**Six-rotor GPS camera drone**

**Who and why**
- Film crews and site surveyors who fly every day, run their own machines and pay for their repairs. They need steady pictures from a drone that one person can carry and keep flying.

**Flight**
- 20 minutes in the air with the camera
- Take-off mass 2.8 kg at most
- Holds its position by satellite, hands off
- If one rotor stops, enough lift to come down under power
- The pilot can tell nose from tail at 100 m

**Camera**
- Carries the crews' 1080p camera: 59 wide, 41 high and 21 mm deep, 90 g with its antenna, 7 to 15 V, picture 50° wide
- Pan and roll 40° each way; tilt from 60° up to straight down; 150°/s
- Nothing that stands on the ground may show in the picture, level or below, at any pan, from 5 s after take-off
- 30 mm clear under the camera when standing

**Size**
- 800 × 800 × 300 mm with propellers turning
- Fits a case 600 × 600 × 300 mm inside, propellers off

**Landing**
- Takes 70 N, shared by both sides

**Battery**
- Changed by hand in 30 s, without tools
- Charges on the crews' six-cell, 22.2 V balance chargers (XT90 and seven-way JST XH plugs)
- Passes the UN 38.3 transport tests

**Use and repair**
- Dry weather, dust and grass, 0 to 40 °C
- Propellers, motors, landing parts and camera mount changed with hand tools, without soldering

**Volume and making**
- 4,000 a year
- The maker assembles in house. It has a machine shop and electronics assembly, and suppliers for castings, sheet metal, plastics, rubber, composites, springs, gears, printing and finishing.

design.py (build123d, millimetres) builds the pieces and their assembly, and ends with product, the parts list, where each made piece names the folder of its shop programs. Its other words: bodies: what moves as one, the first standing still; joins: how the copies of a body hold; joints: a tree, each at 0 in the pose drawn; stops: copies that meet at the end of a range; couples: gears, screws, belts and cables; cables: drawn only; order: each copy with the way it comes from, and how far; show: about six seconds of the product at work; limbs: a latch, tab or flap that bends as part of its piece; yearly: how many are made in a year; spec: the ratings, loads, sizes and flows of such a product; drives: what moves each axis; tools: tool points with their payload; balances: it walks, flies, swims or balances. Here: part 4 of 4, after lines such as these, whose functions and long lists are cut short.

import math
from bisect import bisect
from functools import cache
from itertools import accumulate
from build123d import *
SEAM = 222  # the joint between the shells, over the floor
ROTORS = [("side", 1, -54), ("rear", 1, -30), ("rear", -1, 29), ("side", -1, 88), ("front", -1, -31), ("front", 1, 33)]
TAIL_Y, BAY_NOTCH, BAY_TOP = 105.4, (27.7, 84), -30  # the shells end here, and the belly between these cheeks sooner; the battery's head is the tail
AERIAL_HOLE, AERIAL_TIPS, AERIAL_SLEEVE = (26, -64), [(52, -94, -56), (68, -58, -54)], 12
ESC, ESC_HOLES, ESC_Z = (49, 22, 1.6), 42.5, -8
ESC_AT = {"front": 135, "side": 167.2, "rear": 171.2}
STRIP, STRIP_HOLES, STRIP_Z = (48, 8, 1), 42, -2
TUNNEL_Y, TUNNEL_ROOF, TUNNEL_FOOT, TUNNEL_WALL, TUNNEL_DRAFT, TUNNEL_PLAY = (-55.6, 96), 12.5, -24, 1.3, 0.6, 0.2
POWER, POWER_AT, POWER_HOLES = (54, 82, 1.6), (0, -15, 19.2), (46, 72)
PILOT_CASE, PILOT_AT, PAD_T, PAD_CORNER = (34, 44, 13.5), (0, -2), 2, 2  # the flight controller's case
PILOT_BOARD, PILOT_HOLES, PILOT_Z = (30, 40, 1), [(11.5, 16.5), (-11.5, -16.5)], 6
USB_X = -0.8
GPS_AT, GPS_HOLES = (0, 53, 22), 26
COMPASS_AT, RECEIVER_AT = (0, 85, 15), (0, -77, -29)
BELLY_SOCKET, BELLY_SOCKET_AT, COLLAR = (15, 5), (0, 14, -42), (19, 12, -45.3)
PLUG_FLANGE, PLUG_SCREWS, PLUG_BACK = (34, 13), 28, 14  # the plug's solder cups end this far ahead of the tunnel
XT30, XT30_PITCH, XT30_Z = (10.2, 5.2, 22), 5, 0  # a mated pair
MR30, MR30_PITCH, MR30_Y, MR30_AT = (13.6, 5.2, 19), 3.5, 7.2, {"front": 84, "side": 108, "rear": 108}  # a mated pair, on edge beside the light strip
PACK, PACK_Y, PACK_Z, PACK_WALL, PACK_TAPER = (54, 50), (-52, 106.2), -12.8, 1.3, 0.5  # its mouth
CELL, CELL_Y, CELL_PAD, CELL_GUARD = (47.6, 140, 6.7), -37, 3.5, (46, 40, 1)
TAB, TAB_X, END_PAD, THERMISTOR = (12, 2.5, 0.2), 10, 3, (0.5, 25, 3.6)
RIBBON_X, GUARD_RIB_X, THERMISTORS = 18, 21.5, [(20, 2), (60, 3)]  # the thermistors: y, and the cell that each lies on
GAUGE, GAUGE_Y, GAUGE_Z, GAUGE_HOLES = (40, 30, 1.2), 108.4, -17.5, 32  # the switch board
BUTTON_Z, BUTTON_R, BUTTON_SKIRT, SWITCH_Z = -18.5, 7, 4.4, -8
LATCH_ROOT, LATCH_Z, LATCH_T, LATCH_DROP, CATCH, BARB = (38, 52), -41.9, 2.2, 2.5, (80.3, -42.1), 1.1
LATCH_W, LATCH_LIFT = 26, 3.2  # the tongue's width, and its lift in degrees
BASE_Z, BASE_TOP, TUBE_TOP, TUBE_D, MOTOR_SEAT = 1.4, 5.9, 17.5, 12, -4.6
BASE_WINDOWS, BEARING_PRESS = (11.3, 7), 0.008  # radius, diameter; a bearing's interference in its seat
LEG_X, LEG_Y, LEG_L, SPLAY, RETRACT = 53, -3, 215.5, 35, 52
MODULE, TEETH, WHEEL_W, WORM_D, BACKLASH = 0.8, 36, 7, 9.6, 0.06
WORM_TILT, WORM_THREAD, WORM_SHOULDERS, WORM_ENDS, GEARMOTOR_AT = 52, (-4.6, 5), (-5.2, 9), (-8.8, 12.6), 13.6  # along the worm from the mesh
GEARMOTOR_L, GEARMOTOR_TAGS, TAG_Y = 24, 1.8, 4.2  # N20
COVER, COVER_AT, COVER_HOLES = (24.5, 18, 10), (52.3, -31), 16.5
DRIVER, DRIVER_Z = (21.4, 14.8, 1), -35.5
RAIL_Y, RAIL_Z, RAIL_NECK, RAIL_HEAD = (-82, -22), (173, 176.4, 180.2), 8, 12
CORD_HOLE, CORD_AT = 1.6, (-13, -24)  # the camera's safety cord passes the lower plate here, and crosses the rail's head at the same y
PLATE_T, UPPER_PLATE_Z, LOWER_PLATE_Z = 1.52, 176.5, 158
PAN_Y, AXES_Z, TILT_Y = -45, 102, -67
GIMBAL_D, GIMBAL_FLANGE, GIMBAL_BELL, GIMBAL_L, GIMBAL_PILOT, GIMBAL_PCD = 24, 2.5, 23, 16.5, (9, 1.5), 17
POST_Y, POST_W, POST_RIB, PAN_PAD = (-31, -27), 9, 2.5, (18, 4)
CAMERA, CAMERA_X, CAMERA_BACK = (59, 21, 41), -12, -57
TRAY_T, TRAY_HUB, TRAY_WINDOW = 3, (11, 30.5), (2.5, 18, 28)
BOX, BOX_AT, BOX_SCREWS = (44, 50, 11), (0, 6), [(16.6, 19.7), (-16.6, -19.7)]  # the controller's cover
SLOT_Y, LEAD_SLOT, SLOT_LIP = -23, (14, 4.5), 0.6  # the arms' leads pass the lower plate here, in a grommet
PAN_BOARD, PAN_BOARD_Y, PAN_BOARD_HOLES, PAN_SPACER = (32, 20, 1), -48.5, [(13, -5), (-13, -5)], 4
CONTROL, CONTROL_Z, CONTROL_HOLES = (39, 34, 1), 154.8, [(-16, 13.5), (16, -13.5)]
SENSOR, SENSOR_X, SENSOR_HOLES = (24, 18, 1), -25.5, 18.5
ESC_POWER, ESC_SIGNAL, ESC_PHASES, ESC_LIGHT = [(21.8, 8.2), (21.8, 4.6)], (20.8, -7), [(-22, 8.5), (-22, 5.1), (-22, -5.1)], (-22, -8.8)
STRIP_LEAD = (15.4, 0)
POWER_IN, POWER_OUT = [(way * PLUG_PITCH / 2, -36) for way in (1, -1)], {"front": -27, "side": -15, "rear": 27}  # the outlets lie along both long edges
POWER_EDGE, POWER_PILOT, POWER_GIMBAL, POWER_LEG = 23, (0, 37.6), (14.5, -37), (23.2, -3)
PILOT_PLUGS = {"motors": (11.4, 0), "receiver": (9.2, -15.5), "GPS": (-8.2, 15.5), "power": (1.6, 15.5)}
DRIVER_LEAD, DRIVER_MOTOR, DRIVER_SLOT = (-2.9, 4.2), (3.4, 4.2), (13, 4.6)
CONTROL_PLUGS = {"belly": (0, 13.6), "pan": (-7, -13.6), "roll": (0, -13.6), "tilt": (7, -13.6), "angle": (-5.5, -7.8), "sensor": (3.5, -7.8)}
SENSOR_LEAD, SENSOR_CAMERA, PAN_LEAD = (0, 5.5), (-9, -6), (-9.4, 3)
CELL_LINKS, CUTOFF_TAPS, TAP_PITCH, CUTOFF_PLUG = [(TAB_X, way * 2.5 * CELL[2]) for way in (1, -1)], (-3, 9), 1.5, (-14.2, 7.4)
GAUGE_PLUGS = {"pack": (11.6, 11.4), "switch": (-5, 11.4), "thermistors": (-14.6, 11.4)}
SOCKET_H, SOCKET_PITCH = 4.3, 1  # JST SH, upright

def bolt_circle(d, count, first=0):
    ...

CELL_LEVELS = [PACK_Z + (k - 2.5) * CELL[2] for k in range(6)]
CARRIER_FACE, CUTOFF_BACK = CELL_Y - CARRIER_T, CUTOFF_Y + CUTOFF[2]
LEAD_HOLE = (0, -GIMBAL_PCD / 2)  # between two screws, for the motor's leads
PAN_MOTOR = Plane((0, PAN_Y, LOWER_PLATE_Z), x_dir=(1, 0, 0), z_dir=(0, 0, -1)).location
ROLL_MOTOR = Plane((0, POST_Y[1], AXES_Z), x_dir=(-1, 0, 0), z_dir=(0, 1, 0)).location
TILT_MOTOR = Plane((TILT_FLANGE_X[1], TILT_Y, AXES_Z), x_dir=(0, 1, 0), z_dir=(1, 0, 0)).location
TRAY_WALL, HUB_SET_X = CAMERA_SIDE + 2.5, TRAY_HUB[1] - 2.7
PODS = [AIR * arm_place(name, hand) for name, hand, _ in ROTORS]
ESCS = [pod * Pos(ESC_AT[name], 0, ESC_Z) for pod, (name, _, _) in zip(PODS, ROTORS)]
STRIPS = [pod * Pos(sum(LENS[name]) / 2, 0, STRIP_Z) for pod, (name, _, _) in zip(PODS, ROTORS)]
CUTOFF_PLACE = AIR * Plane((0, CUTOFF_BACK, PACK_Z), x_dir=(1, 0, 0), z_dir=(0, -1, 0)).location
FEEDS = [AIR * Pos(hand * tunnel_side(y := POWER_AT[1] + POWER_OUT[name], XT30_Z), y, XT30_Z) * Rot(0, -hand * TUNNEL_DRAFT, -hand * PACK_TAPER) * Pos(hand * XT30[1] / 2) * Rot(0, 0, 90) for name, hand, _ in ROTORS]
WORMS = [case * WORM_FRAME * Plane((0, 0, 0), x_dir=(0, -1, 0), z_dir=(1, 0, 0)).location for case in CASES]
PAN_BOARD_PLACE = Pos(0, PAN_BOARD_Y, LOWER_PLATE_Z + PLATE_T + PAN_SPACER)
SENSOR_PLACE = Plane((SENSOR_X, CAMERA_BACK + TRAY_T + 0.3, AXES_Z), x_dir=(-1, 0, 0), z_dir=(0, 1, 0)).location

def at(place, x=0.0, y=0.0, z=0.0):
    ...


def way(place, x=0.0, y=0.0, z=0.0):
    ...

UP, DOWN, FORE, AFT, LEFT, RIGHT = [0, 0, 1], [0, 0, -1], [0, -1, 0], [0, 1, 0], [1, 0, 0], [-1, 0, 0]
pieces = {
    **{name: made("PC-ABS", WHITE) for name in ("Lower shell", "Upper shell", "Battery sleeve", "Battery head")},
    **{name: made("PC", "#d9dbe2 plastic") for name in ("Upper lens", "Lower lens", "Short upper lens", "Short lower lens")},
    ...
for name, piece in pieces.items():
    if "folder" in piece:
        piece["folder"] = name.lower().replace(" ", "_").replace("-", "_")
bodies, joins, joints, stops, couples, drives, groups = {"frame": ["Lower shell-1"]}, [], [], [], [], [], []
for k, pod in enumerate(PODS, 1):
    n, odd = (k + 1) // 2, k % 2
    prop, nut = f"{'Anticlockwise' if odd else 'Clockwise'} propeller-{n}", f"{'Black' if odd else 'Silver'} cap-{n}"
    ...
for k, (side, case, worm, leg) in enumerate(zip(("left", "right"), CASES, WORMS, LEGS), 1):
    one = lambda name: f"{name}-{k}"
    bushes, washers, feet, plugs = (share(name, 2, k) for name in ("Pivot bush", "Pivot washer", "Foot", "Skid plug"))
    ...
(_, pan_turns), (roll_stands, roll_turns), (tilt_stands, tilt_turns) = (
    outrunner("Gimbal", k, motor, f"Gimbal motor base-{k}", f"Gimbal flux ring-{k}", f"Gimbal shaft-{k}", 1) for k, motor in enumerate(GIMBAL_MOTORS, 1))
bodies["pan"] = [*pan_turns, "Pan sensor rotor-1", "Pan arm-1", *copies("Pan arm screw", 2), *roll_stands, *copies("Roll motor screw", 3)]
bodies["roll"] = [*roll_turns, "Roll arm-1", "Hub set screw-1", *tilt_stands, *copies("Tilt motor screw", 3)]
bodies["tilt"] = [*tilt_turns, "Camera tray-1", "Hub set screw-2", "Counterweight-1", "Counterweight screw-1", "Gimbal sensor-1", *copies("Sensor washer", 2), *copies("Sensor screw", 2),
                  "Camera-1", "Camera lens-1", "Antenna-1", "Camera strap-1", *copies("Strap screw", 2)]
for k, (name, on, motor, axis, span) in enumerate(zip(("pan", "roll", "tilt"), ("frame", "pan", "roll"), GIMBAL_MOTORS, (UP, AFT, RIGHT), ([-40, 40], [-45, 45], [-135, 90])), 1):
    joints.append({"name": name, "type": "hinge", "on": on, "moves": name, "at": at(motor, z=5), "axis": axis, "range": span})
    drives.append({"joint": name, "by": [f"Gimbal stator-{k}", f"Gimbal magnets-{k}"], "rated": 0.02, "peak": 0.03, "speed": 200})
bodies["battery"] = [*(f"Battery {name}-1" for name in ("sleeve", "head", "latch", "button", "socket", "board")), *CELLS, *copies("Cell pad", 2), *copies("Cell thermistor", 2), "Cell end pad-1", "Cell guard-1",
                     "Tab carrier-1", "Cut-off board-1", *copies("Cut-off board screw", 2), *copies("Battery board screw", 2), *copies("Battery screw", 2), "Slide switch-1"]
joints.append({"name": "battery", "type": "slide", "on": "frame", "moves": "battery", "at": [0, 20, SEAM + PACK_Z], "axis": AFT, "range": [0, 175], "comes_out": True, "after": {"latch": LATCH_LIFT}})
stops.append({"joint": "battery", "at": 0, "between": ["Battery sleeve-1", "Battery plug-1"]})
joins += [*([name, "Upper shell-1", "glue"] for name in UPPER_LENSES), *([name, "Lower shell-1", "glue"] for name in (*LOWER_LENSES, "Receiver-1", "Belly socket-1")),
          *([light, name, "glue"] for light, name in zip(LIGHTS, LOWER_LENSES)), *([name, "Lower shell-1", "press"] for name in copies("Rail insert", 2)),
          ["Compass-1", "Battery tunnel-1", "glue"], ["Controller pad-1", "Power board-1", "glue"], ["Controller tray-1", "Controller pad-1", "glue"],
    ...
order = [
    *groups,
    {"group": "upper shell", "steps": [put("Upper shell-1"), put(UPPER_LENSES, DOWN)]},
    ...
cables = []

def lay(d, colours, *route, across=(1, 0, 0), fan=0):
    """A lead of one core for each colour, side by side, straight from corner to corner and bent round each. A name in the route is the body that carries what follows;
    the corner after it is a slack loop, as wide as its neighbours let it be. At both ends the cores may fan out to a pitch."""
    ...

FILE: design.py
def inside(*points, hand=1):
    """Points of the airframe, whose heights count from the seam."""
    return [(hand * x, y, SEAM + z) for x, y, z in points]


# Rails
#   22.2 V, 15 A in hover, 45 A at the drives' rating and 86 A at their peak: six cells, the cut-off board's three fuses of 40 A and its MOSFETs (0.8 milliohm in all: 0.2 W in hover,
#   1.6 W at 45 A), the XT90 pair, two leads of 10 AWG, the power board. The flight current stays at the pack's front, 120 from the compass, where it makes under 1 microtesla in hover.
#   The battery board in the head works the MOSFETs by a ribbon: its protection chip reads each cell, the shunts, and two thermistors on the cells. A balance charger, which is
#   no part of the craft, takes the XT90 socket and the balance socket beside it.
#   12 V, 2 A from the power board: belly socket, gimbal controller, camera.  5 V, 1 A from the power board: flight controller, GPS, compass, receiver.
#   5 V, 3 A from a converter of its own on the power board: the retract drivers, 0.7 A each at stall, each by its own plug.
# Drivers and inputs
#   Rotor motors: a 15 A speed controller in each arm, limited to 14 A, by three phase wires of 20 AWG and an MR30 pair; each has a feed of 18 AWG and an XT30 pair from the power board,
#   a signal pair from the flight controller, and feeds its light strip.
#   Retract motors: an H-bridge of 1.8 A under each cover, by a pair; it takes its pulse from the receiver, and stops the motor when the current rises.
#   Gimbal motors: three bridges of 1 A on the gimbal controller, by three cores each; the sensor on the tray by two sheathed three-core leads, which bring the camera its 12 V;
#   the pan sensor, which tells the controller where the nose is and keeps the pan in its range, by three cores.
#   GPS, compass (four cores each), receiver and the battery's voltage: plugs of the flight controller. Its USB port is led to two pins of the belly socket, for a service lead.
#   There are no brakes or fans; the battery's switch cuts all drives. The small leads end in JST SH plugs, which aren't drawn
POWER_TOP = POWER_AT[2] + POWER[2]
PILOT_TOP = POWER_TOP + PAD_T + PILOT_Z + PILOT_BOARD[2]
PLUG_TOP, OVER_PILOT = PILOT_TOP + SOCKET_H, POWER_TOP + PAD_T + PILOT_CASE[2] + 2
PLUGS = {name: (x + PILOT_AT[0], y + PILOT_AT[1]) for name, (x, y) in PILOT_PLUGS.items()}
MAIN_WIRE, FEED_WIRE, PHASE_WIRE = 5.5, 2.3, 1.8
for pod, esc_place, strip_place, feed, (name, hand, _) in zip(PODS, ESCS, STRIPS, FEEDS, ROTORS):
    outer, inner = (MR30_AT[name] + end * MR30[2] / 2 for end in (-1, 1))
    for (x, y), level, aside, colour in zip(ESC_PHASES, (-1, 0, 1), (-8, -8, 3), ("red", "black", "blue")):
        lay(PHASE_WIRE, colour, at(esc_place, x, y, ESC[2] + PHASE_WIRE / 2), at(pod, ESC_AT[name] + x + aside, MR30_Y, level * MR30_PITCH), at(pod, inner, MR30_Y, level * MR30_PITCH), across=UP)
        y = -level * PHASE_WIRE
        lay(PHASE_WIRE, colour, *(at(pod, x, MR30_Y, level * MR30_PITCH) for x in (outer, outer - 6)), at(pod, 45, 6, level * 2), at(pod, 30, y, -4.3),
            *(at(pod, BASE_WINDOWS[0], y, z) for z in (-4.3, BASE_Z, 6.4)), across=UP)
    lay(0.7, "red black", at(esc_place, *ESC_LIGHT, ESC[2]), at(esc_place, *ESC_LIGHT, ESC[2] + 13), at(strip_place, STRIP_LEAD[0] + 9, -6.5, 9), at(strip_place, *STRIP_LEAD, 9),
        at(strip_place, *STRIP_LEAD, STRIP[2] + SOCKET_H), across=way(pod, y=1))
    for (x, y), turn, colour in zip(ESC_POWER, (1, -1), ("red", "black")):
        lane = hand * turn * XT30_PITCH / 2
        top, bottom = (Vector(at(feed, -lane, 0, end * XT30[2] / 2)) for end in (1, -1))
        lay(FEED_WIRE, colour, *inside(*[(x, top.Y, POWER_AT[2] - FEED_WIRE / 2) for x in (hand * POWER_EDGE, top.X)]), top, across=AFT)
        low, pad = bottom - (0, 0, 8), Vector(at(esc_place, x, y, ESC[2] + FEED_WIRE / 2))
        on = low + {"front": (hand * (3 - lane), -14, 0), "side": (hand * 12, -8, 0), "rear": (hand * 12, 0, 0)}[name]
        lay(FEED_WIRE, colour, bottom, low, on, pad + (Vector(on.X - pad.X, on.Y - pad.Y).normalized() + Vector(way(pod, x=0.5))).normalized() * 9 + (0, 0, 2.5), pad)
    x, y = PLUGS["motors"][0], PLUGS["motors"][1] + {"front": -4, "side": 0, "rear": 4}[name] + hand
    over = {"front": [(19.4, -40, 30), (21, -60, 23), (24, -68, 8)], "side": [(28, -23, 27), (36, -24, 14), (39, -44, 6)], "rear": [(28, 3, 27), (37, 4, 16), (50, 15, 9)]}[name]
    lay(0.7, "white black", *inside((x, y, PLUG_TOP), (x, y, OVER_PILOT)), *inside((17.4, y, OVER_PILOT - 0.6), (20.6, y - 4, 32), *over, hand=hand), at(esc_place, *ESC_SIGNAL, ESC[2] + 10),
        at(esc_place, *ESC_SIGNAL, ESC[2] + SOCKET_H), across=AFT)

WELL_Y, WELL_Z, CUPS_Y = RECEIVER_AT[1] + 5, RECEIVER_AT[2] + 8, TUNNEL_Y[0] - PLUG_BACK
for hand, (x, y), worm_place, colour in zip((1, -1), POWER_IN, WORMS, ("red", "black")):
    over = POWER_TOP + MAIN_WIRE / 2
    bight = CUPS_Y - (over - PACK_Z) / 2
    lay(MAIN_WIRE, colour, *inside((x, CUPS_Y, PACK_Z), (x, bight, PACK_Z), (x, bight, over), (x, y + POWER_AT[1], over)))
    # The drivers' leads are long enough to be plugged in below the shell
    (lead_x, lead_y), (motor_x, _), socket_z = *[(hand * COVER_AT[0] + x, COVER_AT[1] + y) for x, y in (DRIVER_LEAD, DRIVER_MOTOR)], DRIVER_Z + DRIVER[2] + SOCKET_H
    x, y = POWER_LEG[0], POWER_LEG[1] + POWER_AT[1]
    lay(0.9, "red black", *inside((lead_x - 0.5, lead_y, socket_z), (lead_x - 0.5, lead_y, -8)),
        *inside((38, y, -8), (35, y, 17), (27.6, y, POWER_TOP + 7.2), (x, y, POWER_TOP + 7.2), (x, y, POWER_TOP + SOCKET_H), hand=hand), across=AFT)
    lay(0.9, "white", *inside((lead_x + 1, lead_y, socket_z), (lead_x + 1, lead_y, -22)), *inside((39, -48, -22), (24, -60, -22), (20, WELL_Y + 3, -12), (12, WELL_Y + 3, -12), (12, WELL_Y + 3, WELL_Z), hand=hand))
    for tag, core in zip((TAG_Y, -TAG_Y), ("red", "black")):
        x, end = motor_x + math.copysign(0.5, tag), GEARMOTOR_AT + GEARMOTOR_L + GEARMOTOR_TAGS
        lay(0.9, core, *inside((x, lead_y, socket_z), (x, lead_y, -4)), *inside((60, -19, 11), hand=hand), at(worm_place, 0, tag, end + 5.5), at(worm_place, 0, tag, end))
    for k, tip in enumerate(AERIAL_TIPS):  # each ends in a sleeve
        x, y = AERIAL_HOLE[0], AERIAL_HOLE[1] + 1.4 * (k - 0.5)
        root, tip = (Vector(point) for point in inside((x, y, -42.5), tip, hand=hand))
        sleeve = tip - (tip - root).normalized() * AERIAL_SLEEVE
        lay(1.2, "grey", *inside((17, WELL_Y + 3 * k, -25), (x, y, -25), hand=hand), root, sleeve, across=UP)
        lay(2.4, "grey", sleeve, tip, across=UP)


def under_battery(x):
    return [(x + math.copysign(4, x), -62, -37.2), (x, -44, -38.1), (x, 0, -39), (x / 2.5, BELLY_SOCKET_AT[1] - 3, BELLY_SOCKET_AT[2] + 2.3)]


def over_plug(name, aside=0):
    return [(PLUGS[name][0] + aside, PLUGS[name][1], z) for z in (PLUG_TOP, OVER_PILOT)]


GIMBAL_FEED, PILOT_FEED = [(x, y + POWER_AT[1]) for x, y in (POWER_GIMBAL, POWER_PILOT)]
lay(1, "red red black black", *inside((*GIMBAL_FEED, POWER_TOP + SOCKET_H), (*GIMBAL_FEED, POWER_TOP + 8.5), (13.5, -62, POWER_TOP + 8.5), *under_battery(9.5)))
lay(0.8, "white yellow orange", *inside((-10.4, WELL_Y - 2, WELL_Z), (-10.4, WELL_Y - 2, -5), (-13.5, -62, -5), *under_battery(-9.5)))
lay(0.8, "green white", *inside((USB_X, PILOT_AT[1] - PILOT_BOARD[1] / 2, PILOT_TOP + 2), (USB_X, -42, PILOT_TOP + 2), (-16.5, -62, 26), *under_battery(-12.5)))
lay(0.8, "red black orange", *inside(*over_plug("receiver"), (5, -40, 35), (0, WELL_Y, 28), (0, WELL_Y, WELL_Z)))
lay(0.9, "red black yellow", *inside(*over_plug("power"), (*PILOT_FEED, OVER_PILOT), (*PILOT_FEED, POWER_TOP + SOCKET_H)))
lay(0.8, "red black white yellow", *inside(*over_plug("GPS", 2), (-5, 24, OVER_PILOT), (0, GPS_AT[1] - 13, 35), (0, GPS_AT[1] - 13, GPS_AT[2] + 4.7)))
lay(0.8, "red black green blue", *inside(*over_plug("GPS", -2), (-9.6, 24, OVER_PILOT), (-9, 50, 33), (0, COMPASS_AT[1] - 5.5, 28), (0, COMPASS_AT[1] - 5.5, COMPASS_AT[2] + 4.2)))

# In the battery: two links from the end tabs and five taps to the cut-off board; a ribbon over the cells, and the thermistors' leads, to the head
TAB_END, BEHIND_CUTOFF, OVER_CELLS, GAUGE_TOP = CELL_Y - TAB[1], CUTOFF_BACK + 2.4, PACK_Z + 3 * CELL[2] + 0.5, GAUGE_Y + GAUGE[2] + SOCKET_H
for (x, z), colour in zip(CELL_LINKS, ("red", "black")):
    lay(3.5, colour, "battery", *inside((x, TAB_END, PACK_Z + z), (x, CUTOFF_BACK, PACK_Z + z)))
for k, z in enumerate(CELL_LEVELS[:5]):
    x, hole = TAB_X * (1 if k % 2 else -1), PACK_Z + CUTOFF_TAPS[1] + TAP_PITCH * (k - 2)
    lay(0.6, "white", "battery", *inside((x, TAB_END - 0.3, z), (CUTOFF_TAPS[0], BEHIND_CUTOFF + 0.8, hole), (CUTOFF_TAPS[0], CUTOFF_BACK, hole)), across=AFT)


def into_head(x, name):
    """Over the cells' end, and round to a socket of the battery board."""
    across, z = -GAUGE_PLUGS[name][0], GAUGE_Z + GAUGE_PLUGS[name][1]
    return [(x, PACK_Y[1] + 2, OVER_CELLS), (across, GAUGE_TOP + 5, OVER_CELLS - 2), (across, GAUGE_TOP + 5, z), (across, GAUGE_TOP, z)]


lay(0.5, "black white white white white white red yellow yellow blue blue", "battery", at(CUTOFF_PLACE, CUTOFF_PLUG[0], CUTOFF_PLUG[1] + 2.4, -1.6),
    *inside((CUTOFF_PLUG[0], BEHIND_CUTOFF, OVER_CELLS), (CUTOFF_PLUG[0], CELL_Y + 3, OVER_CELLS), (-RIBBON_X, CELL_Y + 17, OVER_CELLS), *into_head(-RIBBON_X, "pack")))
for n, (y, k) in enumerate(THERMISTORS):
    x, end, lane = CELL[0] / 2 + 0.6, y + THERMISTOR[1] / 2, RIBBON_X - 0.5 + n
    lay(0.4, "yellow yellow", "battery", *inside((x, end, CELL_LEVELS[k]), (x, end + 4, CELL_LEVELS[k]), (x, end + 4, OVER_CELLS), (lane, end + 4, OVER_CELLS), *into_head(lane, "thermistors")), across=UP)
lay(0.9, "red black", "battery", *inside((2, 123.7, SWITCH_Z), (3.5, 119, SWITCH_Z + 1), (-GAUGE_PLUGS["switch"][0], GAUGE_TOP, GAUGE_Z + GAUGE_PLUGS["switch"][1])))

# The gimbal: a ribbon from the belly, then leads that are tied at the plate's slot, on the post and on the bar. Their loops, and the most that these must span:
# pan 35 to 45 for 30 to 35; roll 29 to 34 for 24 to 27; tilt a turn and a half at a radius of 9.5, which 135 degrees draw in to 7.6 (the hub's is 5.5) or let out to 12.7
OVER_PLATE, POST_TIE, COIL = LOWER_PLATE_Z + 7.5, 126, 9.5
BEHIND_TRAY = CAMERA_BACK + TRAY_T + 2.8


def at_axes(*points):
    """Points of the gimbal, whose heights count from its roll and tilt axes."""
    return [(x, y, AXES_Z + z) for x, y, z in points]

def from_socket(name, top=OVER_PLATE):
    x, y = CONTROL_PLUGS[name]
    return [(BOX_AT[0] + x, BOX_AT[1] + y, z) for z in (CONTROL_Z + CONTROL[2] + SOCKET_H, top)]


def into_motor(motor, start):
    """Through the grommet in its flange, to the coils."""
    return [at(motor, *LEAD_HOLE, z) for z in (start, GIMBAL_FLANGE - 0.5, 4)]


def down_the_post(x, out):
    return [(x, SLOT_Y, OVER_PLATE), (x, SLOT_Y, LOWER_PLATE_Z - 4), "pan", (x + 150, SLOT_Y, 141 + x), (0, POST_Y[1] + 0.8 + out, POST_TIE + x), (-6, POST_Y[1] + 0.8 + out, POST_TIE + x)]


def along_the_bar(out):
    z = 6.4 + out / 4
    return ["roll", *at_axes((-150, -33, 11 + out), (0, -34.6 + out, z), (22 + out / 2, -34.6 + out, z), (31.8 + out, -45, z))]


def round_the_hub():
    """Four loops of 135 degrees, from under the tilt axis to over it."""
    far, route = COIL / math.cos(math.radians(67.5)), []
    for k, body in enumerate(("roll", "roll", "tilt", "tilt")):
        y, z = bolt_circle(2 * far, 1, -90 - 135 * (k + 0.5))[0]
        route += [body, (TRAY_WALL + 4.6 - 1.1 * k, TILT_Y + y, AXES_Z + z)]
    return route


lay(1, "red red black black white yellow orange", (0, BELLY_SOCKET_AT[1], SEAM + BELLY_SOCKET_AT[2] - 0.6), (0, BELLY_SOCKET_AT[1], 173), (0, 28, 173), (0, 28, OVER_PLATE), *from_socket("belly")[::-1])
lay(0.5, "black black black", *from_socket("pan", OVER_PLATE + 2.5), *into_motor(PAN_MOTOR, -10), fan=SOCKET_PITCH)
lay(0.7, "red white black", *from_socket("angle"), (PAN_LEAD[0], -12, OVER_PLATE + 0.5), at(PAN_BOARD_PLACE, PAN_LEAD[0], PAN_LEAD[1] + 2.4, PAN_BOARD[2] + 1.5))
lay(0.5, "black black black", *from_socket("roll"), *down_the_post(-2, 0), *at_axes((-14, -26.6, 14), (-14, -29, -4), (-9, -35.8, -10)), *into_motor(ROLL_MOTOR, -9), fan=SOCKET_PITCH)
lay(0.5, "black black black", *from_socket("tilt"), *down_the_post(0, 0), *along_the_bar(0), *at_axes((26.6, -52, 6.4), (26, -55, -8.5)), *into_motor(TILT_MOTOR, -9), fan=SOCKET_PITCH)
lay(0.9, "black black", *from_socket("sensor"), *down_the_post(2.5, 0.5), *along_the_bar(1.6), *at_axes((28.4, -50, 8.4), (24.8, -50, 2), (24.8, -52, -COIL)), *round_the_hub(),
    *at_axes((21.2, BEHIND_TRAY, COIL), (12, BEHIND_TRAY, 15)), at(SENSOR_PLACE, 0, 15, 2.5), at(SENSOR_PLACE, 0, SENSOR_LEAD[1] + 2.4, 2.5))
lay(1.2, "red black", "tilt", at(SENSOR_PLACE, *SENSOR_CAMERA, SENSOR[2] + 0.6), *at_axes((TRAY_WINDOW[0] - 2, BEHIND_TRAY + 0.6, -6), (TRAY_WINDOW[0] - 2, CAMERA_BACK, -6)), across=UP)
# The camera's safety cord, of polyester: through the rail's head, and down through the lower plate. The knots at its ends aren't drawn
CORD_Z = sum(RAIL_Z[:2]) / 2
lay(1, "black", (RAIL_HEAD / 2 + 2, CORD_AT[1], CORD_Z), (*CORD_AT, CORD_Z), (*CORD_AT, LOWER_PLATE_Z - 4), across=AFT)

SPIN = lambda turns: {f"rotor {k}": 360 * turns for k in range(1, 7)}
product = {
    "name": "GPS camera hexacopter", "yearly": 4000, "pieces": pieces, "bodies": bodies, "joins": joins, "joints": joints, "stops": stops, "couples": couples, "drives": drives,
    "limbs": [{"name": "latch", "of": "Battery latch-1", "box": [[-22, LATCH_ROOT[1] + 0.5, -46], [22, TAIL_Y + 1, -39]], "at": [0, LATCH_ROOT[1] + 0.5, SEAM + LATCH_Z + LATCH_T / 2], "axis": LEFT, "range": [0, LATCH_LIFT]}],
    "tools": [{"on": "Camera tray-1", "at": [0, TILT_Y, AXES_Z], "payload_kg": 0.09}],
    "balances": True,
    "cables": cables, "order": order,
    "show": [{"move": SPIN(3), "seconds": 1, "steady": True},
             {"move": {**SPIN(9), "left worm": TEETH * RETRACT, "right worm": TEETH * RETRACT}, "seconds": 1.6, "steady": True},
             {"move": {**SPIN(13), "pan": 40, "tilt": -45}, "seconds": 1, "steady": True},
             {"move": {**SPIN(17), "pan": -40, "roll": 20, "tilt": -90}, "seconds": 1.2, "steady": True},
             {"move": {**SPIN(23), "pan": 0, "roll": 0, "tilt": 0, "left worm": 0, "right worm": 0}, "seconds": 1.6, "steady": True}],
    "spec": {"grams": 2298, "size": [None, None, 270], "volts": 22.2, "watts": 330, "run_hours": 0.33,
             # A rotor's full thrust, and a landing at nearly three times the take-off weight
             "loads": [{"on": "Motor base-2", "newtons": 9, "way": UP}, {"joint": "left leg", "newton_metres": 4.3}],
             "work": [{"drive": "left worm", "by": "motor", "out": "left leg", "travel": RETRACT, "newtons": 100, "rated": 30}]},
}
